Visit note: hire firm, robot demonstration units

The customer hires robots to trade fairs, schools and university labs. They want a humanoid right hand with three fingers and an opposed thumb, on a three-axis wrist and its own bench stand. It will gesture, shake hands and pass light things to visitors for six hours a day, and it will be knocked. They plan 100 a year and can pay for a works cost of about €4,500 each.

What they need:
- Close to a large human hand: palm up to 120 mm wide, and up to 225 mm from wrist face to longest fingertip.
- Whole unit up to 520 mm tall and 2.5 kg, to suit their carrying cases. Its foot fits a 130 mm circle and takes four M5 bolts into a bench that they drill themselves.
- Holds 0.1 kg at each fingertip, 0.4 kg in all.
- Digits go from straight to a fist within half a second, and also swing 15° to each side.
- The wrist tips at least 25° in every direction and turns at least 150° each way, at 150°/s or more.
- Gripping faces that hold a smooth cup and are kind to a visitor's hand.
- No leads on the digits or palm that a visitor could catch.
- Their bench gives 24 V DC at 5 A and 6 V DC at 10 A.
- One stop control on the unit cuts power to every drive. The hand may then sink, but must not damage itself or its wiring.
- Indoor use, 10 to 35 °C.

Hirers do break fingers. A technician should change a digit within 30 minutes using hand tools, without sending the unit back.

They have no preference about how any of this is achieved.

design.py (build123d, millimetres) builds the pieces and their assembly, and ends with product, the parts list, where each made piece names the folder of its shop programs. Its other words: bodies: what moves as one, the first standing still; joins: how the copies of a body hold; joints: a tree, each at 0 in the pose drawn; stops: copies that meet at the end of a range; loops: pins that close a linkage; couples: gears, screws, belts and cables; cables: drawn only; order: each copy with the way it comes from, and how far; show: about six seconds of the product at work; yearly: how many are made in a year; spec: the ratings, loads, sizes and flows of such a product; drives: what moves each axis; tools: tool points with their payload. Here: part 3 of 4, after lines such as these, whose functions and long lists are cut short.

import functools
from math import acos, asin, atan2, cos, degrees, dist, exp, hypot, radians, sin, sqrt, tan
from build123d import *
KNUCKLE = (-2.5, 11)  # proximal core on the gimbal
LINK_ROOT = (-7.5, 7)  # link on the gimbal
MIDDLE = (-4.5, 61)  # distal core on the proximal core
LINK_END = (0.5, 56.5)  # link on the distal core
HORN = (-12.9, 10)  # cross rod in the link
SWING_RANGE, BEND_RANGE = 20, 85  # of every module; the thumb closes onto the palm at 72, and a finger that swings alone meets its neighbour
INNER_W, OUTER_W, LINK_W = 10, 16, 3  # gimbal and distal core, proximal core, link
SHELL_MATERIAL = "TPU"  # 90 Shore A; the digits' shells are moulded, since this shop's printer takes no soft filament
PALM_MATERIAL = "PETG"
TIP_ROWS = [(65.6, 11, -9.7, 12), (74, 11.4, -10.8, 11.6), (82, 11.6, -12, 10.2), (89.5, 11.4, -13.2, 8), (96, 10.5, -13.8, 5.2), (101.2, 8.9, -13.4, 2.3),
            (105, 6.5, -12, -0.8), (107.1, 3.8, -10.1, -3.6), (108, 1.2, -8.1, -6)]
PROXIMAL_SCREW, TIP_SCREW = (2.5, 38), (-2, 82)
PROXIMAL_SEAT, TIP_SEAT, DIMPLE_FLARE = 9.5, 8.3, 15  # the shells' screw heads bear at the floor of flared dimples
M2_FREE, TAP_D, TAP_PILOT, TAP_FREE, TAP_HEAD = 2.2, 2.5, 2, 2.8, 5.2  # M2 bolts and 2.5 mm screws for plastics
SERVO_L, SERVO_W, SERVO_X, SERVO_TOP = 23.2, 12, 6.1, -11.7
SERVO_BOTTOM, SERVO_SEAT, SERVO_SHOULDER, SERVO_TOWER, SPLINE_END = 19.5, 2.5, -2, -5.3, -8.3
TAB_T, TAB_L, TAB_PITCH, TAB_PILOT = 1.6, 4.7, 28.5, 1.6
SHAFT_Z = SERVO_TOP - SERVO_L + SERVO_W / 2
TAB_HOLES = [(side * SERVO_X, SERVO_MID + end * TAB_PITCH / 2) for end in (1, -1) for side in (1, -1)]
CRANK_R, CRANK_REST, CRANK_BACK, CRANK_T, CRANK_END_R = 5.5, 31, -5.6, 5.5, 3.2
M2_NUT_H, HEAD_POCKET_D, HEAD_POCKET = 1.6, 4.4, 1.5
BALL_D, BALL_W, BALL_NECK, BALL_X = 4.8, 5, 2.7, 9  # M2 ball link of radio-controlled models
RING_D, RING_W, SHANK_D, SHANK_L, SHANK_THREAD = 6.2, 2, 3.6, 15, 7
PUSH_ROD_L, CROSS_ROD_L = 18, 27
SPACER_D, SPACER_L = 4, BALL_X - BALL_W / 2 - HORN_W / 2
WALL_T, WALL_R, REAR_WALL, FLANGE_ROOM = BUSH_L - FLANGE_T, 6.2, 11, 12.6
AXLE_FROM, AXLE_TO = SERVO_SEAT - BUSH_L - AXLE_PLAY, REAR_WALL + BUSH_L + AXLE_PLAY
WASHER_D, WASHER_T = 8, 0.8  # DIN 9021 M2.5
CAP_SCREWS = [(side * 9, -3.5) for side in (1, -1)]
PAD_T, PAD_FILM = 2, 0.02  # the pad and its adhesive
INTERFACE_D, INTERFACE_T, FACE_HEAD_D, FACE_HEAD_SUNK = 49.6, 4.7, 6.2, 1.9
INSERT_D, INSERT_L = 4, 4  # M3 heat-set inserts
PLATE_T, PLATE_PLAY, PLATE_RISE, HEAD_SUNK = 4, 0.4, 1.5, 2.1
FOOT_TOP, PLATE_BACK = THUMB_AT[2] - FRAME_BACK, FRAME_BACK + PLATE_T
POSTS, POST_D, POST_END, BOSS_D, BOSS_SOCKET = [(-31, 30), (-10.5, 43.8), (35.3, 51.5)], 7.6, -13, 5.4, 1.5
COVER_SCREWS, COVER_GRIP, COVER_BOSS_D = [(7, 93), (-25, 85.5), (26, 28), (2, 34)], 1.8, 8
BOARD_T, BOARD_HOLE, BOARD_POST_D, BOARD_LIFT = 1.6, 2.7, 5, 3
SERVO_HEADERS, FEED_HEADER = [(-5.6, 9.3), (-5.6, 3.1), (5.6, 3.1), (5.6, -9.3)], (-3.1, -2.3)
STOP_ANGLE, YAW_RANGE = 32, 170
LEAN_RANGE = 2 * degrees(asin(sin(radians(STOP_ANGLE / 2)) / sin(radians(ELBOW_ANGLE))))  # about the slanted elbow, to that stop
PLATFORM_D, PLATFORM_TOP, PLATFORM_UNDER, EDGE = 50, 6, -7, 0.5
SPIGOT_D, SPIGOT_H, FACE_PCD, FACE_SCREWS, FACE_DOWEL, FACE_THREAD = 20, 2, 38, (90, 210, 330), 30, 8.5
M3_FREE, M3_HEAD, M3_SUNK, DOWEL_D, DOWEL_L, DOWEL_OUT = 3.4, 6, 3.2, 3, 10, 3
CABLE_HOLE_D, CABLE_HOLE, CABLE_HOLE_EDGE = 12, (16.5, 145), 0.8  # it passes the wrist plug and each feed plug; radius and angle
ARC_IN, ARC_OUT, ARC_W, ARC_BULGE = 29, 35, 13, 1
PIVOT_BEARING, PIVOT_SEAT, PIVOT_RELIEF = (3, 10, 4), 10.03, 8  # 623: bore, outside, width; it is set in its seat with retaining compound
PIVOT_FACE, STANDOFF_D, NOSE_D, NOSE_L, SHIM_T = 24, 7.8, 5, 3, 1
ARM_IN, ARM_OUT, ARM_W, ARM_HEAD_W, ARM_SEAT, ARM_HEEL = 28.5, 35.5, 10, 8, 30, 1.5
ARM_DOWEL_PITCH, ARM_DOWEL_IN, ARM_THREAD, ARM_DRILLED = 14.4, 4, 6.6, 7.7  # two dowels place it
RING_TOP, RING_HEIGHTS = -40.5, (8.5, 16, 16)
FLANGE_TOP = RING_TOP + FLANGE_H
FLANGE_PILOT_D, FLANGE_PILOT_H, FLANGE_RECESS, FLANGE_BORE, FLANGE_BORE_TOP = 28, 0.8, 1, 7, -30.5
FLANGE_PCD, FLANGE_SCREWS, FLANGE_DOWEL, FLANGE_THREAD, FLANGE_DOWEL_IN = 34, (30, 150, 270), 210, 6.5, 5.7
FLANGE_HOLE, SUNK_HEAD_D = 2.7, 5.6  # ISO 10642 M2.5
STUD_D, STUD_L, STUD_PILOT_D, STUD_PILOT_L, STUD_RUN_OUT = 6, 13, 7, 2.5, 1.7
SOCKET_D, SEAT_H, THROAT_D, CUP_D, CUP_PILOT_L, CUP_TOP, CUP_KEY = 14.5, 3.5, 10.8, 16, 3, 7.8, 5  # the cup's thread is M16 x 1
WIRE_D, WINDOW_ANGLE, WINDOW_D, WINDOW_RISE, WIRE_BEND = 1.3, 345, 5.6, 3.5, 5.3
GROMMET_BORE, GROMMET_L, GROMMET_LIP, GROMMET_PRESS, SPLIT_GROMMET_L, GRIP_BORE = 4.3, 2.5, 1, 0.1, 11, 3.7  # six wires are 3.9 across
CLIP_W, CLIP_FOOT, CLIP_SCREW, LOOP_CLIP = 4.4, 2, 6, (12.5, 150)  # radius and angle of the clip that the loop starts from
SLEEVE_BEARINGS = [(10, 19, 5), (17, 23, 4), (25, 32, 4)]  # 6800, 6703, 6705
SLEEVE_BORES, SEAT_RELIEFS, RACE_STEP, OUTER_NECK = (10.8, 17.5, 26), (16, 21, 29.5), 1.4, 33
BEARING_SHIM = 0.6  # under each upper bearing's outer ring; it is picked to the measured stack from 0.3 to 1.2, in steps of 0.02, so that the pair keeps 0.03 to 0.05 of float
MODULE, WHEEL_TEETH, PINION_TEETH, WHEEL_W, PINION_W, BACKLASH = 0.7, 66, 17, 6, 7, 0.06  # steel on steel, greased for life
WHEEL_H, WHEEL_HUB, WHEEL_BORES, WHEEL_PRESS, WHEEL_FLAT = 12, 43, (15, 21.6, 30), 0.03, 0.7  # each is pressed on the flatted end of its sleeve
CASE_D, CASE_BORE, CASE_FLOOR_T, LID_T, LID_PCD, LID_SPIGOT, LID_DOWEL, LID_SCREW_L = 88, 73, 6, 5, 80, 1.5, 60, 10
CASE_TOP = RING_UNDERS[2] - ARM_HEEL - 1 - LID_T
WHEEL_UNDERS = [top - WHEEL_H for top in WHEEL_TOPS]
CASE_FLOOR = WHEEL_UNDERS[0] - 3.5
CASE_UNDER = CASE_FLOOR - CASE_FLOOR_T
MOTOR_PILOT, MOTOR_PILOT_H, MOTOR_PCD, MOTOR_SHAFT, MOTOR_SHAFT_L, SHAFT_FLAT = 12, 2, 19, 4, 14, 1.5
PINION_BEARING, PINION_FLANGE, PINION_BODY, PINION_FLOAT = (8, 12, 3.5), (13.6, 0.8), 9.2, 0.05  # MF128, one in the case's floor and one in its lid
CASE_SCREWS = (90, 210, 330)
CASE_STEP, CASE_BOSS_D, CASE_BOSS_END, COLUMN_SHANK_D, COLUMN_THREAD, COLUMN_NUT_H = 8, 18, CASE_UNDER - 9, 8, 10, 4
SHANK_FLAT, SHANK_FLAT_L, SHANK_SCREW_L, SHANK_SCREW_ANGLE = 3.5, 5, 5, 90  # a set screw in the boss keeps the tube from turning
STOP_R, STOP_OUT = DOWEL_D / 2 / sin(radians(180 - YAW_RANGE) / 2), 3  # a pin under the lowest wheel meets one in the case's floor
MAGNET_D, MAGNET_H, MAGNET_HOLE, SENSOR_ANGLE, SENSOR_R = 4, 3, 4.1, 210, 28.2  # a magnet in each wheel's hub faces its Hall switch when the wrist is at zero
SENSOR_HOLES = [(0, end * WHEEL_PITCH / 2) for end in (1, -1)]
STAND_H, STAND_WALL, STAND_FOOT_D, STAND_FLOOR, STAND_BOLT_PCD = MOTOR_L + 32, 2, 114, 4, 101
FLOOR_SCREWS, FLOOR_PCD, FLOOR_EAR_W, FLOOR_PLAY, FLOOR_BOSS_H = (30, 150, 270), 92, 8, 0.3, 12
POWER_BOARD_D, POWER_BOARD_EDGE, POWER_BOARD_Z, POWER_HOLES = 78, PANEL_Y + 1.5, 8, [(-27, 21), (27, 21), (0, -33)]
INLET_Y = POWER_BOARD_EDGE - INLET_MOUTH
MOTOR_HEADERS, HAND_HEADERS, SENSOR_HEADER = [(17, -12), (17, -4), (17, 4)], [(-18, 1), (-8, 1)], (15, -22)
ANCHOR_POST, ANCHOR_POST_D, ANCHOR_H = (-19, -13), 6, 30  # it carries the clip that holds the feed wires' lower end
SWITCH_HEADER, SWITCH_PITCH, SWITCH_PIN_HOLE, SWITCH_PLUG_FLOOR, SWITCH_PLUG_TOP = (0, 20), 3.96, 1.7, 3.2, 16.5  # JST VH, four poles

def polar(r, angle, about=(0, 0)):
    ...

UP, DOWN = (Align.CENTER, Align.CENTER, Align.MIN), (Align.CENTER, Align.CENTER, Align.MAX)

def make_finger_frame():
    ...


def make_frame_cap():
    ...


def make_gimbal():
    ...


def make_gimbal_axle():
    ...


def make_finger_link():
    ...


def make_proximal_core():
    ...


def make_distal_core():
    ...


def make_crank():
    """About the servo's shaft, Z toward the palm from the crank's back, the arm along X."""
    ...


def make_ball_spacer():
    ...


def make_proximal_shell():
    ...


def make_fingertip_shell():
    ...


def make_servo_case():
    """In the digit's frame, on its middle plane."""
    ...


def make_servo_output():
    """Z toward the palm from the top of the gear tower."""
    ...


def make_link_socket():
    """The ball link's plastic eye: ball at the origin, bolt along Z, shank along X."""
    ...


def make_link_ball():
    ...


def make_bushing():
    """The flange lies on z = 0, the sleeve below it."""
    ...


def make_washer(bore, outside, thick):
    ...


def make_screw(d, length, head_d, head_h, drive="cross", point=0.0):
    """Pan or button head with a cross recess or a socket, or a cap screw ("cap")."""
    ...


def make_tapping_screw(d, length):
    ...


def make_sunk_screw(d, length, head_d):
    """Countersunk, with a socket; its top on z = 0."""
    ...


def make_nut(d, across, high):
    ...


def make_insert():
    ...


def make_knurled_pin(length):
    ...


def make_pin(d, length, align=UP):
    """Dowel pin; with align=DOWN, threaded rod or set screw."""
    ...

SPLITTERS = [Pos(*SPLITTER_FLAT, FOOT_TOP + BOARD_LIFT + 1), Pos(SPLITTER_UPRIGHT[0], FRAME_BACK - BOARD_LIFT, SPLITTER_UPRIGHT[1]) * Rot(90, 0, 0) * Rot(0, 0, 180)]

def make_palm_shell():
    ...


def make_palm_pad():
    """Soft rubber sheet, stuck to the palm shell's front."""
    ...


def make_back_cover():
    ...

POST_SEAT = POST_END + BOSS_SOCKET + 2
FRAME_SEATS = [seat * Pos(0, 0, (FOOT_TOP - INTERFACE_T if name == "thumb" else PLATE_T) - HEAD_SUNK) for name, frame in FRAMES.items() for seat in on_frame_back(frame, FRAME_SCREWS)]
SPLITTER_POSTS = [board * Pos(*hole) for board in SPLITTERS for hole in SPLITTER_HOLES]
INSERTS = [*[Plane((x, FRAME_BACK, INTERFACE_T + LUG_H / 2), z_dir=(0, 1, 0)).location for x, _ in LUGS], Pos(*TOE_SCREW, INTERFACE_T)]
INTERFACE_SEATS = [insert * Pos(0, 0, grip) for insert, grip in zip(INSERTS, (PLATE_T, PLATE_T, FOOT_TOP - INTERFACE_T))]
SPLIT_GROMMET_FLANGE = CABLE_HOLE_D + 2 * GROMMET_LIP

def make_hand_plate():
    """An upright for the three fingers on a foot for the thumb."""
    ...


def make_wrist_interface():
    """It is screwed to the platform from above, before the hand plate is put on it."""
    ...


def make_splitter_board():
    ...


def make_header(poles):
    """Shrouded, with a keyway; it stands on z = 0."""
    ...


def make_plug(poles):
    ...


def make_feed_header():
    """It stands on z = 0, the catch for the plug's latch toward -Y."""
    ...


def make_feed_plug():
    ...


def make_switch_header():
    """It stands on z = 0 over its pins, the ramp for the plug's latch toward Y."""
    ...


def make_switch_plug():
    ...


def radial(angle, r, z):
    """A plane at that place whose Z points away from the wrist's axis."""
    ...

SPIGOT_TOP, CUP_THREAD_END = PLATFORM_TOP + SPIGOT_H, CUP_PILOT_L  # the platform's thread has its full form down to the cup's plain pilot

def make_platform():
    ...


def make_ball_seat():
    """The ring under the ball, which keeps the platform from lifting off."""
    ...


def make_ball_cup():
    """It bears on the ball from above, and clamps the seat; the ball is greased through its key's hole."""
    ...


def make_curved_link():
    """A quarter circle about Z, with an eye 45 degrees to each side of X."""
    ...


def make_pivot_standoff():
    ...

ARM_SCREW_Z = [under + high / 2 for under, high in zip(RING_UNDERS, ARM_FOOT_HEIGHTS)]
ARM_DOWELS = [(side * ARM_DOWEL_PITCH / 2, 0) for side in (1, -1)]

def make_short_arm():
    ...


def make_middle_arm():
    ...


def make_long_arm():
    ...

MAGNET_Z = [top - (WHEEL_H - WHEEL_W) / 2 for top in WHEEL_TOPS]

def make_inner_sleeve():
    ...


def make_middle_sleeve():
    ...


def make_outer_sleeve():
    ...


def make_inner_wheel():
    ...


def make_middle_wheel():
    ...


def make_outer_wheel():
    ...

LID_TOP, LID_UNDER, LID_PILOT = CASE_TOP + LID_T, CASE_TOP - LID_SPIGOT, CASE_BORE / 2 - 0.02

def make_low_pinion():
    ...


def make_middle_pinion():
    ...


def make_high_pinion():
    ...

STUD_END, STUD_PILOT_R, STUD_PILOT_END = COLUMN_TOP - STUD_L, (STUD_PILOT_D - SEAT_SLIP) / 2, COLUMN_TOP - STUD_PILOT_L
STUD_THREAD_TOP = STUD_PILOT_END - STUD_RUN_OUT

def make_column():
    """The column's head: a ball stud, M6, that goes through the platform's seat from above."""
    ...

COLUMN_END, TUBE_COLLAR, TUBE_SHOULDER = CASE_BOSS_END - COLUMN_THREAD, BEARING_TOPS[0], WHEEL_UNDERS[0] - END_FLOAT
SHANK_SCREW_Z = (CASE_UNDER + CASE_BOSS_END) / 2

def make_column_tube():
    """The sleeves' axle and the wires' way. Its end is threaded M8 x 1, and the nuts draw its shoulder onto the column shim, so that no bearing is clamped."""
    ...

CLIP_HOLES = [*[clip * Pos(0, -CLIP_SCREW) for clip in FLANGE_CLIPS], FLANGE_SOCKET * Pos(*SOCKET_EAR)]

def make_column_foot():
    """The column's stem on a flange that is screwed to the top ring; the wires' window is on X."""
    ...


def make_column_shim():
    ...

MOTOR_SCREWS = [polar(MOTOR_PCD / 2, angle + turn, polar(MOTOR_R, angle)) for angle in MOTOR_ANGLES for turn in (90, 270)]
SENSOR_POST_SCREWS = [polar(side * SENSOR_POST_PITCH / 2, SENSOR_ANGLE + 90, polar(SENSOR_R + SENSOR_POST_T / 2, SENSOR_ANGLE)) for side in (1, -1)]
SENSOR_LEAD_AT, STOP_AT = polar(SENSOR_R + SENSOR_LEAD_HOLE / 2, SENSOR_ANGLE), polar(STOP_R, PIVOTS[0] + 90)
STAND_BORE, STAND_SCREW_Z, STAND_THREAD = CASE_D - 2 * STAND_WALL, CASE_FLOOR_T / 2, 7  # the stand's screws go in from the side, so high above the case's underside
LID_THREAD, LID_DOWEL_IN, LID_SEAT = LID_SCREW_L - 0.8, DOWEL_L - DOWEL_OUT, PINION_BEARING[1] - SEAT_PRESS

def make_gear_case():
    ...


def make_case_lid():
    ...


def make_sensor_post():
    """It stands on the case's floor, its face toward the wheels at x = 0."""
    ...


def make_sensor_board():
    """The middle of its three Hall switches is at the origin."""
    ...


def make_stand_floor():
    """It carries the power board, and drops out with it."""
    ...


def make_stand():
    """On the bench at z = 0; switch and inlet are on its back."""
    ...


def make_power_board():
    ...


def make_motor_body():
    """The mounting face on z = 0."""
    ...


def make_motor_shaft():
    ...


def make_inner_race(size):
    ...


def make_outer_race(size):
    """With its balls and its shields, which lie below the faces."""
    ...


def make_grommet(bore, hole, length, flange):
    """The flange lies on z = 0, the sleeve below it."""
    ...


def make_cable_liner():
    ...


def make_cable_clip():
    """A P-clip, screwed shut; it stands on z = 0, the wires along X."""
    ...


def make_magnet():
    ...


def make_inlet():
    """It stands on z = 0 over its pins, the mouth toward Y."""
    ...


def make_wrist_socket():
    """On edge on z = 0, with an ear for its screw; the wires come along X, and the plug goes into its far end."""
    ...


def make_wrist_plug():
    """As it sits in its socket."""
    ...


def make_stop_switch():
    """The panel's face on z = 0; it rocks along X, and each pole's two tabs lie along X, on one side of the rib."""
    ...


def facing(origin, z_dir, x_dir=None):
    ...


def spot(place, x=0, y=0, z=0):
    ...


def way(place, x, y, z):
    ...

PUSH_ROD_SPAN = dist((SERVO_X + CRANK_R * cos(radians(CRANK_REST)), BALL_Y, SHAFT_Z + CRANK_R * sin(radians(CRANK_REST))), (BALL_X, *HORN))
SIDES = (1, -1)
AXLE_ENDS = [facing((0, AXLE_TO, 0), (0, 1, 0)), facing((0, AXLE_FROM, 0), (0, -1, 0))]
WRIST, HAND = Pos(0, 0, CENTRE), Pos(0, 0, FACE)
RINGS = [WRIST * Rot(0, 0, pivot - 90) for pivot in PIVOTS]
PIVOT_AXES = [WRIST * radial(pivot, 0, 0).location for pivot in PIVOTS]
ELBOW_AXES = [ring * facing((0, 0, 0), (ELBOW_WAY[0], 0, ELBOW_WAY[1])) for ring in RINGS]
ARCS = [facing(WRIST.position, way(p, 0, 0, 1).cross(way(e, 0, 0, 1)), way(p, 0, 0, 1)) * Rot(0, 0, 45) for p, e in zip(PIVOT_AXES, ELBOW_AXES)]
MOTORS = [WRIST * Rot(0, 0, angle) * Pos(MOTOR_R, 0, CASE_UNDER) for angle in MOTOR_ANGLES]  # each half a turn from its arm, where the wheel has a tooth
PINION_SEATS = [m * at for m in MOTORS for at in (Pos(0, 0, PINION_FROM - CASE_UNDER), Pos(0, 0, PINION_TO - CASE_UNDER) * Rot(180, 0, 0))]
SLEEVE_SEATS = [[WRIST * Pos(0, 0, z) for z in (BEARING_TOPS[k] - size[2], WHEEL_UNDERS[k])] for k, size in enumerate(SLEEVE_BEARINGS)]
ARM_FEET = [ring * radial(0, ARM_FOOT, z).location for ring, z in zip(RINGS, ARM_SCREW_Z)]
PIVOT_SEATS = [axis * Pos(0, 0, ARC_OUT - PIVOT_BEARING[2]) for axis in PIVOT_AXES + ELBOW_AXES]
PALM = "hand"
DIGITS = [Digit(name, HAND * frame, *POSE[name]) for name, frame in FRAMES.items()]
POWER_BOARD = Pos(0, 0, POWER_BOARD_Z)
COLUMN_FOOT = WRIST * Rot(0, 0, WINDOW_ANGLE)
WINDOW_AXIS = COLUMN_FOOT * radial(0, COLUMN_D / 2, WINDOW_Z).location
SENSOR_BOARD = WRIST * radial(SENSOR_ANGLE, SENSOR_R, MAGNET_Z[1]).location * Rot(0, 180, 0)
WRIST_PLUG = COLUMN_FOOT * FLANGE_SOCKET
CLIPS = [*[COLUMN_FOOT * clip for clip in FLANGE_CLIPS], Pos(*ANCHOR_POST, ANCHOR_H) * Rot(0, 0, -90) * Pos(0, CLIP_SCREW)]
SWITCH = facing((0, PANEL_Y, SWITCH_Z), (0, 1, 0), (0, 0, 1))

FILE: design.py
BUS_HEADERS = [HAND * board * Pos(*at, BOARD_T) for board in SPLITTERS for at in SERVO_HEADERS]
FEED_HEADERS = [HAND * board * Pos(*FEED_HEADER, BOARD_T) for board in SPLITTERS] + [POWER_BOARD * Pos(*at, BOARD_T) for at in HAND_HEADERS]
DRIVE_HEADERS = [POWER_BOARD * Pos(*at, BOARD_T) for at in MOTOR_HEADERS]
HOME_HEADER, STOP_HEADER = (POWER_BOARD * Pos(*at, BOARD_T) for at in (SENSOR_HEADER, SWITCH_HEADER))

if __name__ == "__main__":
    finger_frame, frame_cap, gimbal, finger_link = make_finger_frame(), make_frame_cap(), make_gimbal(), make_finger_link()
    proximal_core, distal_core, proximal_shell, fingertip_shell = make_proximal_core(), make_distal_core(), make_proximal_shell(), make_fingertip_shell()
    crank, ball_spacer, servo_case, servo_output = make_crank(), make_ball_spacer(), make_servo_case(), make_servo_output()
    link_socket, link_ball, bushing, wide_washer = make_link_socket(), make_link_ball(), make_bushing(), make_washer(2.7, WASHER_D, WASHER_T)
    gimbal_axle, axle_screw = make_gimbal_axle(), make_screw(2.5, 6, 5, 2.1)
    short_screw, long_screw, tab_screw = make_tapping_screw(TAP_D, 6), make_tapping_screw(TAP_D, 8), make_tapping_screw(2, 6)
    shaft_screw, ball_bolt, nut = make_screw(2, 4, 4, 1.6), make_screw(2, 10, 4, 1.6), make_nut(2, 4, M2_NUT_H)

    push_rod, cross_rod = make_pin(2, PUSH_ROD_L, DOWN), make_pin(2, CROSS_ROD_L, DOWN)
    short_pin, long_pin = make_knurled_pin(INNER_W), make_knurled_pin(OUTER_W)
    curved_link, pivot_standoff, motor_body, motor_shaft = make_curved_link(), make_pivot_standoff(), make_motor_body(), make_motor_shaft()
    inner_races, outer_races = ([make(size) for size in (*SLEEVE_BEARINGS, PIVOT_BEARING, PINION_BEARING)] for make in (make_inner_race, make_outer_race))
    pivot_screw, elbow_screw, arm_screw = make_screw(3, 16, 5.7, 1.65, "socket"), make_screw(3, 10, 5.7, 1.65, "socket"), make_screw(4, 16, 7, 4, "cap")
    motor_screw, case_screw, shim = make_screw(2, 10, 3.8, 2, "cap"), make_screw(3, LID_SCREW_L, 5.5, 3, "cap"), make_washer(3.05, 6, SHIM_T)
    column_nut, stand_screw, post_screw = make_nut(8, 13, COLUMN_NUT_H), make_screw(3, 8, 5.7, 1.65, "socket"), make_tapping_screw(TAP_D, 12)
    dowel, long_dowel, stop_pin, magnet = make_pin(DOWEL_D, DOWEL_L), make_pin(DOWEL_D, 12), make_pin(DOWEL_D, 8), make_magnet()
    splitter_board, face_screw, interface_screw = make_splitter_board(), make_screw(3, 10, 5.7, 1.65, "socket"), make_screw(3, 8, 5.7, 1.65, "socket")
    insert, feed_header, feed_plug = make_insert(), make_feed_header(), make_feed_plug()
    flange_screw, cable_clip, clip_screw = make_sunk_screw(TAP_D, 8, SUNK_HEAD_D), make_cable_clip(), make_screw(2, 4, 4, 1.6)
    bearing_shims = [Pos(0, 0, -BEARING_SHIM) * make_washer(bore, size[1] - 0.1, BEARING_SHIM) for bore, size in zip(SEAT_RELIEFS, SLEEVE_BEARINGS)]
    bus_header, bus_plug, drive_header, drive_plug = make_header(3), make_plug(3), make_header(6), make_plug(6)
    assembly = Compound(children=[
        make_stand(),  # Stand-1
        make_stand_floor(),  # Stand floor-1
        *[facing((*polar(FLOOR_PCD / 2, angle), HEAD_SUNK + 0.2), (0, 0, -1)) * long_screw for angle in FLOOR_SCREWS],  # Floor screw
        *[radial(angle + 30, CASE_D / 2, STAND_H + STAND_SCREW_Z).location * stand_screw for angle in CASE_SCREWS],  # Stand screw
        WRIST * make_gear_case(),  # Gear case-1
        WRIST * make_case_lid(),  # Case lid-1
        *[WRIST * Pos(*polar(LID_PCD / 2, angle), LID_TOP - M3_SUNK) * case_screw for angle in CASE_SCREWS],  # Case screw
        WRIST * Pos(*polar(LID_PCD / 2, LID_DOWEL), CASE_TOP - LID_DOWEL_IN) * dowel,  # Lid dowel-1
        WRIST * make_column(),  # Column-1
        WRIST * Rot(0, 0, SHANK_SCREW_ANGLE) * make_column_tube(),  # Column tube-1
        COLUMN_FOOT * make_column_foot(),  # Column foot-1
        *[WRIST * Pos(*polar(FLANGE_PCD / 2, angle), FLANGE_TOP) * flange_screw for angle in FLANGE_SCREWS],  # Flange screw
        WRIST * Pos(*polar(FLANGE_PCD / 2, FLANGE_DOWEL), RING_TOP - FLANGE_DOWEL_IN) * stop_pin,  # Flange dowel-1
        *[WRIST * Pos(0, 0, CASE_BOSS_END - k * COLUMN_NUT_H) * column_nut for k in (1, 2)],  # Column nut
        WRIST * radial(SHANK_SCREW_ANGLE, SHANK_FLAT + SHANK_SCREW_L, SHANK_SCREW_Z).location * make_pin(3, SHANK_SCREW_L, DOWN),  # Column screw-1
        WRIST * Pos(0, 0, CASE_FLOOR) * make_column_shim(),  # Column shim-1
        WRIST * make_cable_liner(),  # Cable liner-1
        WINDOW_AXIS * make_grommet(GROMMET_BORE, WINDOW_D, GROMMET_L, WINDOW_D + 1.2),  # Grommet-1
        HAND * Pos(*polar(*CABLE_HOLE), INTERFACE_T - GROMMET_LIP) * make_grommet(GRIP_BORE, CABLE_HOLE_D, SPLIT_GROMMET_L, SPLIT_GROMMET_FLANGE),  # Split grommet-1
        *[at * cable_clip for at in CLIPS],  # Cable clip
        *[COLUMN_FOOT * hole * Pos(0, 0, CLIP_FOOT) * clip_screw for hole in CLIP_HOLES],  # Clip screw
        Pos(*ANCHOR_POST, ANCHOR_H + CLIP_FOOT) * make_tapping_screw(2, 8),  # Anchor screw-1
        *[m * motor_body for m in MOTORS],  # Gearmotor body
        *[m * motor_shaft for m in MOTORS],  # Gearmotor shaft
        *[WRIST * Pos(*at, CASE_FLOOR) * motor_screw for at in MOTOR_SCREWS],  # Motor screw
        MOTORS[0] * Pos(0, 0, -CASE_UNDER) * make_low_pinion(),  # Low pinion-1
        MOTORS[1] * Pos(0, 0, -CASE_UNDER) * make_middle_pinion(),  # Middle pinion-1
        MOTORS[2] * Pos(0, 0, -CASE_UNDER) * make_high_pinion(),  # High pinion-1
        *[seat * inner_races[4] for seat in PINION_SEATS],  # Pinion bearing inner
        *[seat * outer_races[4] for seat in PINION_SEATS],  # Pinion bearing outer
        RINGS[0] * make_inner_sleeve(),  # Inner sleeve-1
        RINGS[1] * make_middle_sleeve(),  # Middle sleeve-1
        RINGS[2] * make_outer_sleeve(),  # Outer sleeve-1
        RINGS[0] * make_inner_wheel(),  # Inner wheel-1
        RINGS[1] * make_middle_wheel(),  # Middle wheel-1
        RINGS[2] * make_outer_wheel(),  # Outer wheel-1
        *[WRIST * radial(SENSOR_ANGLE, WHEEL_HUB / 2 - MAGNET_H, z).location * magnet for z in MAGNET_Z],  # Home magnet
        *[at * stop_pin for at in (RINGS[0] * Pos(STOP_R, 0, WHEEL_UNDERS[0] - STOP_OUT), WRIST * Pos(*STOP_AT, CASE_FLOOR + STOP_OUT) * Rot(180, 0, 0))],  # Stop pin
        WRIST * Rot(0, 0, SENSOR_ANGLE) * Pos(SENSOR_R, 0, CASE_FLOOR) * make_sensor_post(),  # Sensor post-1
        *[WRIST * facing((*at, CASE_UNDER), (0, 0, -1)) * post_screw for at in SENSOR_POST_SCREWS],  # Post screw
        SENSOR_BOARD * make_sensor_board(),  # Sensor board-1
        *[SENSOR_BOARD * Pos(*at, BOARD_T) * short_screw for at in SENSOR_HOLES],  # Sensor screw
        *[seat * inner_races[0] for seat in SLEEVE_SEATS[0]],  # Small bearing inner
        *[seat * outer_races[0] for seat in SLEEVE_SEATS[0]],  # Small bearing outer
        *[seat * inner_races[1] for seat in SLEEVE_SEATS[1]],  # Middle bearing inner
        *[seat * outer_races[1] for seat in SLEEVE_SEATS[1]],  # Middle bearing outer
        *[seat * inner_races[2] for seat in SLEEVE_SEATS[2]],  # Large bearing inner
        *[seat * outer_races[2] for seat in SLEEVE_SEATS[2]],  # Large bearing outer
        SLEEVE_SEATS[0][0] * bearing_shims[0],  # Small bearing shim-1
        SLEEVE_SEATS[1][0] * bearing_shims[1],  # Middle bearing shim-1
        SLEEVE_SEATS[2][0] * bearing_shims[2],  # Large bearing shim-1
        RINGS[0] * make_short_arm(),  # Short arm-1
        RINGS[1] * make_middle_arm(),  # Middle arm-1
        RINGS[2] * make_long_arm(),  # Long arm-1
        *[ring * radial(0, ARM_SEAT, z).location * arm_screw for ring, z in zip(RINGS, ARM_SCREW_Z)],  # Arm screw
        *[foot * Pos(*at, -ARM_DOWEL_IN) * long_dowel for foot in ARM_FEET for at in ARM_DOWELS],  # Arm dowel
        *[arc * curved_link for arc in ARCS],  # Curved link
        *[seat * inner_races[3] for seat in PIVOT_SEATS],  # Pivot bearing inner
        *[seat * outer_races[3] for seat in PIVOT_SEATS],  # Pivot bearing outer
        *[axis * Pos(0, 0, ARC_OUT) * shim for axis in ELBOW_AXES],  # Elbow shim
        *[seat * Rot(180, 0, 0) * elbow_screw for seat in PIVOT_SEATS[3:]],  # Elbow screw
        *[axis * Pos(0, 0, PIVOT_FACE) * pivot_standoff for axis in PIVOT_AXES],  # Pivot standoff
        *[axis * Pos(0, 0, ARC_OUT) * pivot_screw for axis in PIVOT_AXES],  # Pivot screw
        WRIST * make_platform(),  # Platform-1
        WRIST * make_ball_seat(),  # Ball seat-1
        WRIST * make_ball_cup(),  # Ball cup-1
        WRIST * Pos(*polar(FACE_PCD / 2, FACE_DOWEL), PLATFORM_TOP + DOWEL_OUT - DOWEL_L) * dowel,  # Face dowel-1
        *[HAND * Pos(*polar(FACE_PCD / 2, angle), INTERFACE_T - FACE_HEAD_SUNK) * face_screw for angle in FACE_SCREWS],  # Face screw
        HAND * make_wrist_interface(),  # Wrist interface-1
        *[HAND * seat * interface_screw for seat in INTERFACE_SEATS],  # Interface screw
        *[HAND * at * insert for at in INSERTS],  # Interface insert
        HAND * make_hand_plate(),  # Hand plate-1
        *[HAND * seat * long_screw for seat in FRAME_SEATS],  # Frame screw
        HAND * make_palm_shell(),  # Palm shell-1
        HAND * make_palm_pad(),  # Palm pad-1
        *[HAND * facing((x, POST_SEAT, z), (0, 1, 0)) * long_screw for x, z in POSTS],  # Palm screw
        HAND * make_back_cover(),  # Back cover-1
        *[HAND * facing((x, PLATE_BACK + COVER_GRIP, z), (0, 1, 0)) * long_screw for x, z in COVER_SCREWS],  # Cover screw
        *[HAND * board * splitter_board for board in SPLITTERS],  # Splitter board
        POWER_BOARD * make_power_board(),  # Power board-1
        *[post * Pos(0, 0, BOARD_T) * long_screw for post in [HAND * p for p in SPLITTER_POSTS] + [POWER_BOARD * Pos(*at) for at in POWER_HOLES]],  # Board screw
        *[at * bus_header for at in BUS_HEADERS],  # Bus header
        *[at * bus_plug for at in BUS_HEADERS],  # Bus plug
        *[at * feed_header for at in FEED_HEADERS],  # Feed header
        *[at * feed_plug for at in FEED_HEADERS],  # Feed plug
        *[at * drive_header for at in DRIVE_HEADERS],  # Drive header
        *[at * drive_plug for at in DRIVE_HEADERS],  # Drive plug
        HOME_HEADER * make_header(7),  # Home header-1
        HOME_HEADER * make_plug(7),  # Home plug-1
        POWER_BOARD * Pos(0, INLET_Y, BOARD_T) * make_inlet(),  # Power inlet-1
        STOP_HEADER * make_switch_header(),  # Switch header-1
        STOP_HEADER * make_switch_plug(),  # Switch plug-1
        WRIST_PLUG * make_wrist_socket(),  # Wrist socket-1
        WRIST_PLUG * make_wrist_plug(),  # Wrist plug-1
        SWITCH * make_stop_switch(),  # Stop switch-1
        *[d.frame * finger_frame for d in DIGITS],  # Finger frame
        *[d.frame * frame_cap for d in DIGITS],  # Frame cap
        *[d.frame * facing((0, y, 0), (0, s, 0)) * bushing for d in DIGITS for y, s in ((REAR_WALL + WALL_T, 1), (SERVO_SEAT - WALL_T, -1))],  # Bushing
        *[d.frame * facing((x, SERVO_SEAT - WALL_T, z), (0, -1, 0)) * long_screw for d in DIGITS for x, z in CAP_SCREWS],  # Cap screw
        *[d.frame * Pos(s * SERVO_X, 0, 0) * servo_case for d in DIGITS for s in SIDES],  # Servo case
        *[d.frame * facing((x, SERVO_SEAT - TAB_T, z), (0, -1, 0)) * tab_screw for d in DIGITS for x, z in TAB_HOLES],  # Tab screw
        *[c * Pos(0, 0, CRANK_BACK - SERVO_TOWER) * servo_output for d in DIGITS for c in d.cranks],  # Servo output
        *[c * crank for d in DIGITS for c in d.cranks],  # Crank
        *[c * Pos(0, 0, CRANK_T - HEAD_POCKET) * shaft_screw for d in DIGITS for c in d.cranks],  # Shaft screw
        *[b * Pos(0, 0, BALL_W / 2) * ball_bolt for d in DIGITS for b in d.lower_balls],  # Ball bolt
        *[b * link_ball for d in DIGITS for b in d.lower_balls + d.upper_balls],  # Link ball
        *[e * link_socket for d in DIGITS for e in d.lower_eyes + d.upper_eyes],  # Link socket
        *[e * facing(((PUSH_ROD_SPAN + PUSH_ROD_L) / 2, 0, 0), (1, 0, 0)) * push_rod for d in DIGITS for e in d.lower_eyes],  # Push rod
        *[d.gimbal * gimbal for d in DIGITS],  # Gimbal
        *[d.gimbal * facing((0, AXLE_FROM, 0), (0, 1, 0)) * gimbal_axle for d in DIGITS],  # Gimbal axle
        *[d.gimbal * end * wide_washer for d in DIGITS for end in AXLE_ENDS],  # Wide washer
        *[d.gimbal * end * Pos(0, 0, WASHER_T) * axle_screw for d in DIGITS for end in AXLE_ENDS],  # Axle screw
        *[d.link * finger_link for d in DIGITS],  # Finger link
        *[d.link * facing((CROSS_ROD_L / 2, *HORN), (1, 0, 0)) * cross_rod for d in DIGITS],  # Cross rod
        *[b * Pos(0, 0, -BALL_W / 2 - SPACER_L) * ball_spacer for d in DIGITS for b in d.upper_balls],  # Ball spacer
        *[b * Pos(0, 0, BALL_W / 2) * nut for d in DIGITS for b in d.upper_balls],  # Cross rod nut
        *[d.proximal * proximal_core for d in DIGITS],  # Proximal core
        *[d.distal * distal_core for d in DIGITS],  # Distal core
        *[p * facing((-INNER_W / 2, *at), (1, 0, 0)) * short_pin for d in DIGITS for p, at in ((d.gimbal, LINK_ROOT), (d.distal, LINK_END))],  # Short pin
        *[d.proximal * facing((-OUTER_W / 2, *at), (1, 0, 0)) * long_pin for d in DIGITS for at in (KNUCKLE, MIDDLE)],  # Long pin
        *[d.proximal * proximal_shell for d in DIGITS],  # Proximal shell
        *[d.distal * fingertip_shell for d in DIGITS],  # Fingertip shell
        *[p * facing((s * x, *at), (s, 0, 0)) * long_screw for d in DIGITS for p, x, at in ((d.proximal, PROXIMAL_SEAT, PROXIMAL_SCREW), (d.distal, TIP_SEAT, TIP_SCREW)) for s in SIDES],  # Shell screw
    ])


# ---------------------------------------------------------------- the product
def plastic(folder, finish, material="PLA"):
    return {"folder": folder, "material": material, "finish": finish}


def copies(piece, *numbers):
    return [f"{piece}-{n}" for n in numbers]


def put(names, source, travel):
    return {"put": [names] if isinstance(names, str) else names, "from": source, "travel": travel}


def thread(male, d, pitch, start, end):
    return {"male": male, "d": d, "pitch": pitch, "from": [0, 0, start], "to": [0, 0, end]}


ALLOY, HARD_ALLOY, STEEL, BRONZE = "aluminium 6061-T6", "aluminium 7075-T6", "alloy steel 42CrMo4", "phosphor bronze"
BLACK, GREY, WHITE = "#1c1c20 plastic", "#55575e plastic", "#e4e4e8 plastic"
SERVO = "bus servo Feetech SCS0009, 6 V 1 A, 0.07 N m rated and 0.22 at stall, with driver, potentiometer and three-wire lead"
BALL_LINK = "ball link M2 with flanged 4.8 mm brass ball"
# Screws and nuts with metal threads are set with thread locker.
pieces = {
    "Finger frame": plastic("finger_frame", BLACK),
    "Frame cap": plastic("frame_cap", BLACK),
    "Gimbal": plastic("gimbal", GREY),
    "Gimbal axle": {"folder": "gimbal_axle", "material": "stainless steel 303", "finish": "stainless steel"},
    "Finger link": plastic("finger_link", GREY),
    "Proximal core": plastic("proximal_core", GREY),
    "Distal core": plastic("distal_core", GREY),
    "Crank": {"folder": "crank", "material": HARD_ALLOY, "finish": "aluminium"},
    "Ball spacer": plastic("ball_spacer", GREY),
    "Proximal shell": plastic("proximal_shell", WHITE, SHELL_MATERIAL),
    "Fingertip shell": plastic("fingertip_shell", WHITE, SHELL_MATERIAL),
    "Servo case": {"bought": SERVO, "finish": BLACK, "material": "ABS", "grams": 12.5},
    "Servo output": {"bought": SERVO, "finish": "brass", "material": "brass", "grams": 0.7,
                     "threads": [{"male": False, "d": 2, "pitch": 0.4, "from": [0, 0, SERVO_TOWER - SPLINE_END], "to": [0, 0, SERVO_TOWER - SPLINE_END - 4.5]}]},
    "Link socket": {"bought": BALL_LINK, "finish": BLACK, "material": "PA6", "grams": 0.2,
                    "threads": [{"male": False, "d": 2, "pitch": 0.4, "from": [SHANK_L, 0, 0], "to": [SHANK_L - SHANK_THREAD, 0, 0]}]},
    "Link ball": {"bought": BALL_LINK, "finish": "brass", "material": "brass", "grams": 0.4},
    "Bushing": {"bought": "flanged plain bushing 6 x 8 x 4, iglidur G", "finish": "#3a3c40 plastic", "material": "PA6", "grams": 0.2},
    "Wide washer": {"bought": "wide washer 2.7 x 8 x 0.8, DIN 9021", "finish": "zinc steel", "material": "steel", "grams": 0.3},
    "Cap screw": {"bought": "TAPPING 2.5x8"},
    "Axle screw": {"bought": "ISO7045 M2.5x6"},
    "Shell screw": {"bought": "TAPPING 2.5x8"},
    "Tab screw": {"bought": "TAPPING 2x6"},
    "Shaft screw": {"bought": "ISO7045 M2x4"},
    "Ball bolt": {"bought": "ISO7045 M2x10"},
    "Cross rod nut": {"bought": "ISO4032 M2", "finish": "brass"},
    "Push rod": {"bought": f"ROD M2x{PUSH_ROD_L}"},
    "Cross rod": {"bought": f"ROD M2x{CROSS_ROD_L}"},
    **{name: {"bought": f"knurled pin 2 x {length}, straight knurl at one end", "finish": "steel", "material": "steel", "grams": length / 40} for name, length in (("Short pin", INNER_W), ("Long pin", OUTER_W))},
}
bodies, joins, joints, loops, drives, tools, digit_steps = {"stand": []}, [], [], [], [], [], {}

for k, d in enumerate(DIGITS):
    n, one, two, four = d.name, k + 1, (2 * k + 1, 2 * k + 2), tuple(range(4 * k + 1, 4 * k + 5))
    frame, cap, gimbal_, link_, proximal, distal = (f"{p}-{one}" for p in ("Finger frame", "Frame cap", "Gimbal", "Finger link", "Proximal core", "Distal core"))
    across, back, along = way(d.gimbal, 1, 0, 0), way(d.frame, 0, 1, 0), way(d.gimbal, 0, 0, 1)
    bodies.setdefault(PALM, []).extend([frame, cap, *copies("Bushing", *two), *copies("Cap screw", *two), *copies("Servo case", *two), *copies("Tab screw", *four)])
    bodies[f"{n} gimbal"] = [gimbal_, f"Gimbal axle-{one}", f"Short pin-{two[0]}", *copies("Wide washer", *two), *copies("Axle screw", *two)]
    bodies[f"{n} proximal"] = [proximal, f"Proximal shell-{one}", *copies("Long pin", *two), *copies("Shell screw", *four[:2])]
    bodies[f"{n} distal"] = [distal, f"Fingertip shell-{one}", f"Short pin-{two[1]}", *copies("Shell screw", *four[2:])]
    bodies[f"{n} link"] = [link_, f"Cross rod-{one}", *copies("Ball spacer", *two), *copies("Cross rod nut", *two), *copies("Link ball", *four[2:])]
    joins += [[f"Bushing-{two[0]}", frame, "press"], [f"Bushing-{two[1]}", cap, "press"], [f"Short pin-{two[0]}", gimbal_, "press"], [f"Short pin-{two[1]}", distal, "press"],
              [f"Gimbal axle-{one}", gimbal_, "press"], *[[pin, proximal, "press"] for pin in copies("Long pin", *two)]]
    joints += [
        {"name": f"{n} swing", "type": "hinge", "on": PALM, "moves": f"{n} gimbal", "at": spot(d.frame, 0, (SERVO_SEAT + REAR_WALL) / 2), "axis": back, "range": [-SWING_RANGE - d.swing, SWING_RANGE - d.swing]},
        {"name": f"{n} bend", "type": "hinge", "on": f"{n} gimbal", "moves": f"{n} proximal", "at": spot(d.gimbal, 0, *KNUCKLE), "axis": across, "range": [-d.bend, BEND_RANGE - d.bend],
         "after": {f"{n} swing": -d.swing}},
        {"name": f"{n} middle joint", "type": "hinge", "on": f"{n} proximal", "moves": f"{n} distal", "at": spot(d.proximal, 0, *MIDDLE), "axis": across},
        {"name": f"{n} link pivot", "type": "hinge", "on": f"{n} gimbal", "moves": f"{n} link", "at": spot(d.gimbal, 0, *LINK_ROOT), "axis": across},
    ]
    loops.append({"between": [f"{n} link", f"{n} distal"], "at": spot(d.link, 0, *LINK_END), "axis": across})
    rod_groups, rod_steps, crank_steps = [], [], []
    for s, (side, m) in enumerate(zip(SIDES, two)):
        crank_body, rod_body, low, high = f"crank {m}", f"rod {m}", four[s], four[2 + s]
        bodies[crank_body] = [f"Servo output-{m}", f"Crank-{m}", f"Shaft screw-{m}", f"Ball bolt-{m}", f"Link ball-{low}"]
        bodies[rod_body] = [f"Push rod-{m}", *copies("Link socket", low, high)]
        joins.append([f"Crank-{m}", f"Servo output-{m}", "press"])
        rod_way = way(d.lower_eyes[s], 1, 0, 0)
        joints += [{"name": f"servo {m}", "type": "hinge", "on": PALM, "moves": crank_body, "at": spot(d.frame, side * SERVO_X, SERVO_SHOULDER, SHAFT_Z), "axis": back},
                   {"name": f"rod {m} foot", "type": "ball", "on": crank_body, "moves": rod_body, "at": d.lower_balls[s].position, "axis": back}]
        loops.append({"type": "ball", "between": [rod_body, f"{n} link"], "at": d.upper_balls[s].position, "axis": across})
        rod_groups.append({"group": rod_body, "steps": [{"put": [f"Push rod-{m}"]}, put([f"Link socket-{low}", f"Link ball-{low}"], -rod_way, 10), put([f"Link socket-{high}", f"Link ball-{high}"], rod_way, 10)]})
        crank_steps += [put(f"Crank-{m}", -back, 15), put(f"Shaft screw-{m}", -back, 15)]
        rod_steps += [put(f"Ball spacer-{m}", across * side, 15), put(f"@{rod_body}", across * side, 20), put(f"Cross rod nut-{m}", across * side, 10), put(f"Ball bolt-{m}", -back, 15)]
    # Both servos work on both axes: together they bend the digit, against each other they swing it. The torques are the least over the ranges,
    # the speeds those of the straight digit; each axis names one of the two servos
    drives += [{"joint": f"{n} bend", "by": [f"Servo case-{two[0]}", f"Servo output-{two[0]}"], "with": f"{n} swing", "rated": 0.13, "peak": 0.41, "speed": 400},
               {"joint": f"{n} swing", "by": [f"Servo case-{two[1]}", f"Servo output-{two[1]}"], "with": f"{n} bend", "rated": 0.22, "peak": 0.7, "speed": 300}]
    tools.append({"on": f"Fingertip shell-{one}", "at": spot(d.distal, 0, TIP_ROWS[4][2], TIP_ROWS[4][0]), "payload_kg": 0.1})
    shells = [put(f"Proximal shell-{one}", way(d.proximal, 0, 0, 1), 85), put(f"Fingertip shell-{one}", way(d.distal, 0, 0, 1), 35),
              *[put(f"Shell screw-{m}", across * side, 12) for m, side in zip(four, SIDES * 2)]]
    digit_steps[n] = [
        {"group": f"{n} finger", "steps": [
            {"put": [distal]}, put(link_, -along, 15), put(f"Short pin-{two[1]}", across, 15), put(gimbal_, -along, 20), put(f"Short pin-{two[0]}", across, 15),
            put(proximal, way(d.proximal, 0, 1, 0), 25), put(copies("Long pin", *two), across, 20)]},
        {"group": f"{n} cap", "steps": [{"put": [cap]}, put(f"Bushing-{two[1]}", -back, 8)]},
        *rod_groups,
        {"group": n, "steps": [
            {"put": [frame]}, put(f"Bushing-{two[0]}", back, 20), put(f"@{n} cap", -back, 10), put(copies("Cap screw", *two), -back, 15),
            put(f"@{n} finger", along, 25), put(f"Gimbal axle-{one}", -back, 25),
            put(f"Wide washer-{two[0]}", back, 15), put(f"Axle screw-{two[0]}", back, 20), put(f"Wide washer-{two[1]}", -back, 20), put(f"Axle screw-{two[1]}", -back, 20),
            *[put([f"Servo case-{m}", f"Servo output-{m}"], -back, 30) for m in two], put(copies("Tab screw", *four), -back, 20),
            *crank_steps, put(f"Cross rod-{one}", across, 30), *rod_steps, *shells]},
    ]

# the wrist
MOTOR = "brushless motor 22 x 50 with built-in encoder, CAN driver and home input, 24 V 1 A, on a planetary gearbox 22 x 30: 150 rpm, 0.4 N m rated and 0.8 peak"
BEARINGS = {"Small bearing": ("ball bearing 6800 10 x 19 x 5", 5.4), "Middle bearing": ("ball bearing 6703 17 x 23 x 4", 3.6), "Large bearing": ("ball bearing 6705 25 x 32 x 4", 6.4),
            "Pinion bearing": ("flanged ball bearing MF128 8 x 12 x 3.5", 1.2)}
ARMS, SLEEVES = ("Short arm-1", "Middle arm-1", "Long arm-1"), ("Inner sleeve-1", "Middle sleeve-1", "Outer sleeve-1")
WHEELS, PINIONS = ("Inner wheel-1", "Middle wheel-1", "Outer wheel-1"), ("Low pinion-1", "Middle pinion-1", "High pinion-1")


def machined(name, material=ALLOY, finish="polished aluminium"):
    return {name: {"folder": name.lower().replace(" ", "_"), "material": material, "finish": finish}}


for name in ("Platform", "Curved link", "Short arm", "Middle arm", "Long arm", "Gear case", "Case lid"):
    pieces |= machined(name)
for name in ("Inner sleeve", "Middle sleeve", "Outer sleeve", "Column foot"):
    pieces |= machined(name, HARD_ALLOY)
for name in ("Inner wheel", "Middle wheel", "Outer wheel", "Low pinion", "Middle pinion", "High pinion", "Column shim"):  # the bar is sold hardened and tempered, about 30 HRC
    pieces |= machined(name, STEEL, "blackened steel")

pieces |= machined("Column", STEEL, "nickel") | machined("Column tube", STEEL, "nickel")
pieces |= machined("Ball seat", BRONZE, "bronze") | machined("Ball cup", BRONZE, "bronze") | machined("Pivot standoff", finish="black anodised aluminium")
for name, cut in {"Column tube": (True, COLUMN_SHANK_D, 1, COLUMN_END, CASE_BOSS_END + 1), "Column": (True, STUD_D, 1, STUD_END, STUD_THREAD_TOP), "Column foot": (False, STUD_D, 1, STUD_THREAD_TOP, FLANGE_BORE_TOP),
                  "Ball cup": (True, CUP_D, 1, CUP_PILOT_L, CUP_TOP), "Platform": (False, CUP_D, 1, SPIGOT_TOP, CUP_THREAD_END)}.items():
    pieces[name]["threads"] = [thread(*cut)]
pieces |= {f"{name} shim": {"bought": f"precision shim ring {bore} x {size[1] - 0.1:g} x {BEARING_SHIM}, thickness picked at assembly", "finish": "steel", "material": "steel", "grams": 0.4}
           for name, bore, size in zip(BEARINGS, SEAT_RELIEFS, SLEEVE_BEARINGS)}
pieces |= {f"{name} {ring}": {"bought": kind, "finish": "steel", "material": "steel", "grams": round(grams * share, 1)}
           for name, (kind, grams) in BEARINGS.items() for ring, share in (("inner", 0.3), ("outer", 0.7))}
pieces |= {
    "Stand": plastic("stand", BLACK, "PETG"),  # it stands free without a load, and is bolted to the bench for work
    "Stand floor": plastic("stand_floor", BLACK, "PETG"),
    "Floor screw": {"bought": "TAPPING 2.5x8"},
    "Pivot bearing inner": {"bought": "BEARING 623"},
    "Pivot bearing outer": {"bought": "BEARING 623"},
    "Gearmotor body": {"bought": MOTOR, "finish": "blackened steel", "material": "steel", "grams": 140,
                       "threads": [{"male": False, "d": 2, "pitch": 0.4, "from": [0, s * MOTOR_PCD / 2, 0], "to": [0, s * MOTOR_PCD / 2, -4.5]} for s in (1, -1)]},
    "Gearmotor shaft": {"bought": MOTOR, "finish": "steel", "material": "steel", "grams": 3},
    "Elbow shim": {"bought": "shim ring DIN 988 3 x 6 x 1", "finish": "steel", "material": "steel", "grams": 0.2},
    "Grommet": {"bought": "flanged rubber grommet, bore 4.3, for a 5.6 hole", "finish": "black rubber", "material": "rubber", "grams": 0.1},
    "Split grommet": {"bought": "split flanged rubber strain relief, grips 3.7 to 4, for a 12 hole", "finish": "black rubber", "material": "rubber", "grams": 1.4},
    "Cable liner": {"bought": "PTFE sleeving 4.3 x 4.7, cut to length, one end flared hot", "finish": "white plastic", "material": "PTFE", "grams": 0.7},
    "Cable clip": {"bought": "nylon P-clip, grips 3.7 to 4, for an M2 screw", "finish": "white plastic", "material": "PA6", "grams": 0.2},
    "Clip screw": {"bought": "ISO7045 M2x4"},
    "Anchor screw": {"bought": "TAPPING 2x8"},
    "Flange screw": {"bought": "ISO10642 M2.5x8"},
    "Flange dowel": {"bought": f"ISO2338 {DOWEL_D}x8"},
    "Column nut": {"bought": "ISO4035 M8x1"},  # tightened to 5 N m
    "Column screw": {"bought": f"ISO4026 M3x{SHANK_SCREW_L}"},
    "Case screw": {"bought": f"ISO4762 M3x{LID_SCREW_L}"},
    "Lid dowel": {"bought": f"ISO2338 {DOWEL_D}x{DOWEL_L}"},
    "Stand screw": {"bought": "ISO7380 M3x8"},
    "Motor screw": {"bought": "ISO4762 M2x10"},
    "Stop pin": {"bought": f"ISO2338 {DOWEL_D}x8"},
    "Home magnet": {"bought": f"MAGNET {MAGNET_D}x{MAGNET_H}"},
    "Sensor post": plastic("sensor_post", BLACK, "PETG"),
    "Sensor board": {"folder": "sensor_board", "material": "FR4", "finish": "green"},
    "Sensor screw": {"bought": "TAPPING 2.5x6"},
    "Post screw": {"bought": "TAPPING 2.5x12"},
    "Arm dowel": {"bought": f"ISO2338 {DOWEL_D}x12"},  # they stand out, to be drawn with pliers
    "Arm screw": {"bought": "ISO4762 M4x16"},
    "Elbow screw": {"bought": "ISO7380 M3x10"},
    "Pivot screw": {"bought": "ISO7380 M3x16"},
}
Z, NEAR = Vector(0, 0, 1), list(BEARINGS)
bodies.setdefault(PALM, []).extend(["Platform-1", "Ball seat-1", "Ball cup-1", "Split grommet-1", *copies("Pivot standoff", 1, 2, 3), *copies("Pivot screw", 1, 2, 3), *copies("Pivot bearing inner", 1, 2, 3)])
joins += [["Grommet-1", "Column foot-1", "press"], ["Split grommet-1", "Platform-1", "press"], ["Wrist plug-1", "Wrist socket-1", "press"], ["Flange dowel-1", SLEEVES[0], "press"],
          ["Lid dowel-1", "Gear case-1", "press"], ["Stop pin-1", WHEELS[0], "press"], ["Stop pin-2", "Gear case-1", "press"]]
joins += [[f"{name} inner-1", shaft, "press"] for name, shaft in zip(BEARINGS, ("Column tube-1", *SLEEVES[:2]))]
WRIST_AXES = {"wrist turn": YAW_RANGE, "wrist lean": LEAN_RANGE, "wrist tilt": STOP_ANGLE}
WRIST_TORQUES = (1.5, 1, 1.5)  # the least over each axis's range, from 1.5 N m at each ring
couples, leg_groups, leg_steps = [], [], []
for k in range(3):
    m, ring, arc, two = k + 1, f"ring {k + 1}", f"arc {k + 1}", (2 * k + 1, 2 * k + 2)
    pivot_way, elbow_way, outward = way(PIVOT_AXES[k], 0, 0, 1), way(ELBOW_AXES[k], 0, 0, 1), way(RINGS[k], 1, 0, 0)
    bodies[ring] = [ARMS[k], SLEEVES[k], WHEELS[k], f"Home magnet-{m}", f"Arm screw-{m}", *copies("Arm dowel", *two), f"Elbow shim-{m}", f"Elbow screw-{m}", f"Pivot bearing inner-{m + 3}",
                    *copies(f"{NEAR[k]} outer", 1, 2), f"{NEAR[k]} shim-1", *(copies(f"{NEAR[k + 1]} inner", 1, 2) if k < 2 else [])]
    bodies[arc] = [f"Curved link-{m}", *copies("Pivot bearing outer", m, m + 3)]
    bodies[f"pinion {m}"] = [PINIONS[k], f"Gearmotor shaft-{m}", *copies("Pinion bearing inner", *two)]
    joins += [[WHEELS[k], SLEEVES[k], "press"], [f"{NEAR[k]} outer-2", WHEELS[k], "press"], [f"Home magnet-{m}", WHEELS[k], "glue"], *[[pin, ARMS[k], "press"] for pin in copies("Arm dowel", *two)],
              [f"Pinion bearing outer-{two[1]}", "Case lid-1", "press"],
              *[[outer, f"Curved link-{m}", "glue"] for outer in copies("Pivot bearing outer", m, m + 3)]]
    leg = [{"name": name, "type": "hinge", "on": on, "moves": moves, "at": at, "axis": axis} for name, on, moves, at, axis in (
        (ring, "stand", ring, spot(WRIST, z=ARM_SCREW_Z[k]), Z), (f"elbow {m}", ring, arc, spot(PIVOT_SEATS[k + 3], z=2), elbow_way), (f"pivot {m}", arc, PALM, spot(PIVOT_SEATS[k], z=2), pivot_way))]
    if k == 0:
        leg = [hinge | {"name": name, "range": [-reach, reach], "after": {other: 0 for other in WRIST_AXES if other != name}} for hinge, (name, reach) in zip(leg, WRIST_AXES.items())]
    else:
        pivot = leg.pop()
        loops.append({"between": [arc, PALM], "at": pivot["at"], "axis": pivot_way})
    joints += [*leg, {"name": f"pinion {m}", "type": "hinge", "on": "stand", "moves": f"pinion {m}", "at": MOTORS[k].position, "axis": Z}]
    couples.append({"follows": f"pinion {m}", "drive": leg[0]["name"], "ratio": -WHEEL_TEETH / PINION_TEETH, "between": [PINIONS[k], WHEELS[k]]})
    drives.append({"joint": list(WRIST_AXES)[k], "by": [f"Gearmotor body-{m}", f"Gearmotor shaft-{m}"], "with": list(WRIST_AXES)[k - 1], "rated": WRIST_TORQUES[k], "peak": 2 * WRIST_TORQUES[k], "speed": 180})
    leg_groups.append({"group": f"leg {m}", "steps": [
        {"put": [f"Curved link-{m}"]}, *[put([f"Pivot bearing inner-{n}", f"Pivot bearing outer-{n}"], source, 8) for n, source in ((m, pivot_way), (m + 3, elbow_way))],
        put(f"Elbow shim-{m}", elbow_way, 5), put(ARMS[k], elbow_way, 10), put(f"Elbow screw-{m}", -elbow_way, 15)]})
    leg_steps += [put(f"Pivot standoff-{m}", pivot_way, 15), {"put": [f"@leg {m}"], "path": [pivot_way * 3, outward * 45]},
                  put(f"Arm screw-{m}", outward, 20), put(copies("Arm dowel", *two), outward, 20), put(f"Pivot screw-{m}", pivot_way, 20)]
bodies["ring 1"] += ["Stop pin-1", "Column-1", "Column foot-1", "Flange dowel-1", *copies("Flange screw", 1, 2, 3), "Grommet-1", *copies("Cable clip", 1, 2), *copies("Clip screw", 1, 2, 3), "Wrist socket-1", "Wrist plug-1"]
loops.append({"type": "ball", "between": ["ring 1", PALM], "at": WRIST.position, "axis": Z})
stops = [{"joint": name, "at": end * reach, "between": ["Stop pin-1", "Stop pin-2"] if name == "wrist turn" else ["Platform-1", "Column-1"]} for name, reach in WRIST_AXES.items() for end in (1, -1)]


def bearing(k, n, source, travel=8):
    return put([f"{NEAR[k]} inner-{n}", f"{NEAR[k]} outer-{n}"], source, travel)


# Each upper bearing is pressed on its shaft by the inner ring and slides into the next sleeve; each lower one is pressed by the outer ring into its loose wheel, whose hub lies on the anvil,
# and later slides onto its shaft with that wheel. A wheel is pressed onto its sleeve by a ring that bears outside the bearing.
# Each pair's stack is measured first, and its shim picked, so that a wheel meets its shoulder before the balls take any of the press's force.
toward_sensor = Vector(*polar(1, SENSOR_ANGLE))
wrist_steps = [
    *[{"group": f"wheel {m}", "steps": [{"put": [WHEELS[m - 1]]}, bearing(m - 1, 2, -Z), put(f"Home magnet-{m}", toward_sensor, 5), *[put("Stop pin-1", -Z, 8)] * (m == 1)]} for m in (1, 2, 3)],
    {"group": "lid", "steps": [{"put": ["Case lid-1"]}, *[bearing(3, n, -Z) for n in (2, 4, 6)]]},
    {"group": "outer sleeve", "steps": [{"put": [SLEEVES[2]]}, put("Large bearing shim-1", Z, 8), put("@lid", -Z, 25), put("@wheel 3", -Z, 10)]},
    {"group": "middle sleeve", "steps": [{"put": [SLEEVES[1]]}, put("Middle bearing shim-1", Z, 8), bearing(2, 1, -Z, 50), put("@outer sleeve", -Z, 50), put("@wheel 2", -Z, 10)]},
    {"group": "inner sleeve", "steps": [{"put": [SLEEVES[0]]}, put("Flange dowel-1", Z, 10), put("Small bearing shim-1", Z, 10), bearing(1, 1, -Z, 80), put("@middle sleeve", -Z, 80), put("@wheel 1", -Z, 10)]},
    {"group": "sleeves", "steps": [{"put": ["Column tube-1"]}, bearing(0, 1, -Z, 125), put("@inner sleeve", -Z, 125), put("Column shim-1", -Z, 35)]},
    {"group": "sensor", "steps": [{"put": ["Sensor post-1"]}, put("Sensor board-1", -toward_sensor, 10), put(copies("Sensor screw", 1, 2), -toward_sensor, 10)]},
    # The column's head is later screwed into its foot with a key that passes through the cup.
    {"group": "platform", "steps": [{"put": ["Platform-1"]}, put("Face dowel-1", Z, 15), put("Ball seat-1", Z, 15), put("Column-1", Z, 40), put("Ball cup-1", Z, 12)]},
    *leg_groups,
    {"group": "drive", "steps": [
        {"put": ["Gear case-1"]}, put("Stop pin-2", Z, 50), put("Lid dowel-1", Z, 10), put("@sensor", Z, 50), put(copies("Post screw", 1, 2), -Z, 15),
        *[step for m in (1, 2, 3) for step in (bearing(3, 2 * m - 1, Z, 50), put([f"Gearmotor body-{m}", f"Gearmotor shaft-{m}"], -Z, 20), put(copies("Motor screw", 2 * m - 1, 2 * m), Z, 55))],
        *[put(pinion, Z, 50) for pinion in PINIONS], put("@sleeves", Z, 75), put(copies("Case screw", 1, 2, 3), Z, 15),
        put("Column screw-1", Vector(*polar(1, SHANK_SCREW_ANGLE)), 40), put("Column nut-1", -Z, 80), put("Column nut-2", -Z, 80),
        put("Cable liner-1", Z, 125), put("Column foot-1", Z, 10), put(copies("Flange screw", 1, 2, 3), Z, 15), put("Grommet-1", way(WINDOW_AXIS, 0, 0, 1), 8),
        put("Cable clip-1", Z, 10), put("Wrist socket-1", Z, 15), put("Wrist plug-1", way(WRIST_PLUG, 1, 0, 0), 6), put("Cable clip-2", Z, 10), put(copies("Clip screw", 1, 2, 3), Z, 15)]},
]

# the palm
pieces |= {
    "Hand plate": plastic("hand_plate", BLACK),
    "Wrist interface": plastic("wrist_interface", BLACK),
    "Palm shell": plastic("palm_shell", WHITE, PALM_MATERIAL),
    "Palm pad": {"bought": f"soft rubber sheet {PAD_T} mm, 40 Shore A, self-adhesive, cut to shape", "finish": "black rubber", "material": "rubber", "grams": 7},
    "Back cover": plastic("back_cover", WHITE),
    "Splitter board": {"folder": "splitter_board", "material": "FR4", "finish": "green"},
    "Power board": {"folder": "power_board", "material": "FR4", "finish": "green"},
    **{f"{use} {part}": {"bought": f"{part} Molex {series}, {poles} poles, 3 A a pole", "finish": "white plastic", "material": "PA6", "grams": poles / 10}
       for use, poles in (("Bus", 3), ("Drive", 6), ("Home", 7)) for part, series in (("header", "SPOX 5267"), ("plug", "5264"))},
    "Power inlet": {"bought": "DC inlet 24 V and 6 V, socket Phoenix MC 1.5, 8 poles, 8 A", "finish": "green plastic", "material": "PA6", "grams": 1.6},
    **{name: {"bought": kind, "finish": "white plastic", "material": "PA6", "grams": grams} for name, kind, grams in (
        ("Feed header", "header Molex Nano-Fit 105309, 3 poles, 6.5 A a pole", 0.5), ("Feed plug", "latching plug Molex Nano-Fit 105307, 3 poles, 6.5 A a pole", 0.5),
        ("Switch header", "header JST VH B4P-VH, 4 poles, 10 A a pole", 1.2), ("Switch plug", "keyed plug JST VHR-4N, 4 poles, 10 A a pole", 1.5),
        ("Wrist socket", "wire-to-wire socket with mounting ear, 2 mm pitch, 6 poles, 4 A a pole", 0.5), ("Wrist plug", "latching wire-to-wire plug, 2 mm pitch, 6 poles, 4 A a pole", 0.5))},
    "Stop switch": {"bought": "snap-in rocker switch, two poles, 24 V 10 A", "finish": "red plastic", "material": "PA6", "grams": 6},
    "Face dowel": {"bought": f"ISO2338 {DOWEL_D}x{DOWEL_L}"},
    "Face screw": {"bought": "ISO7380 M3x10"},
    "Interface screw": {"bought": "ISO7380 M3x8"},
    "Interface insert": {"bought": f"INSERT M3x{INSERT_L}"},
    **{name: {"bought": "TAPPING 2.5x8"} for name in ("Board screw", "Frame screw", "Palm screw", "Cover screw")},
}
Y, eight = Vector(0, 1, 0), range(1, 9)
bodies[PALM] += ["Hand plate-1", "Wrist interface-1", "Palm shell-1", "Palm pad-1", "Back cover-1", "Face dowel-1", *copies("Face screw", 1, 2, 3),
                 *copies("Interface screw", 1, 2, 3), *copies("Interface insert", 1, 2, 3), *copies("Frame screw", *range(1, 13)), *copies("Palm screw", 1, 2, 3), *copies("Cover screw", 1, 2, 3, 4),
                 *copies("Splitter board", 1, 2), *copies("Board screw", 1, 2, 3, 4), *copies("Bus header", *eight), *copies("Bus plug", *eight), *copies("Feed header", 1, 2), *copies("Feed plug", 1, 2)]
boards = {"Bus": copies("Splitter board", 1, 1, 1, 1, 2, 2, 2, 2), "Feed": copies("Splitter board", 1, 2) + 2 * ["Power board-1"], "Drive": 3 * ["Power board-1"], "Home": ["Power board-1"], "Switch": ["Power board-1"]}
joins += [["Face dowel-1", "Platform-1", "press"], ["Stop switch-1", "Stand-1", "snap"], ["Palm pad-1", "Palm shell-1", "glue"], ["Power inlet-1", "Power board-1", "solder"], *[[insert, "Wrist interface-1", "press"] for insert in copies("Interface insert", 1, 2, 3)]]
joins += [join for use, on in boards.items() for m, board in enumerate(on, 1) for join in ([f"{use} header-{m}", board, "solder"], [f"{use} plug-{m}", f"{use} header-{m}", "press"])]
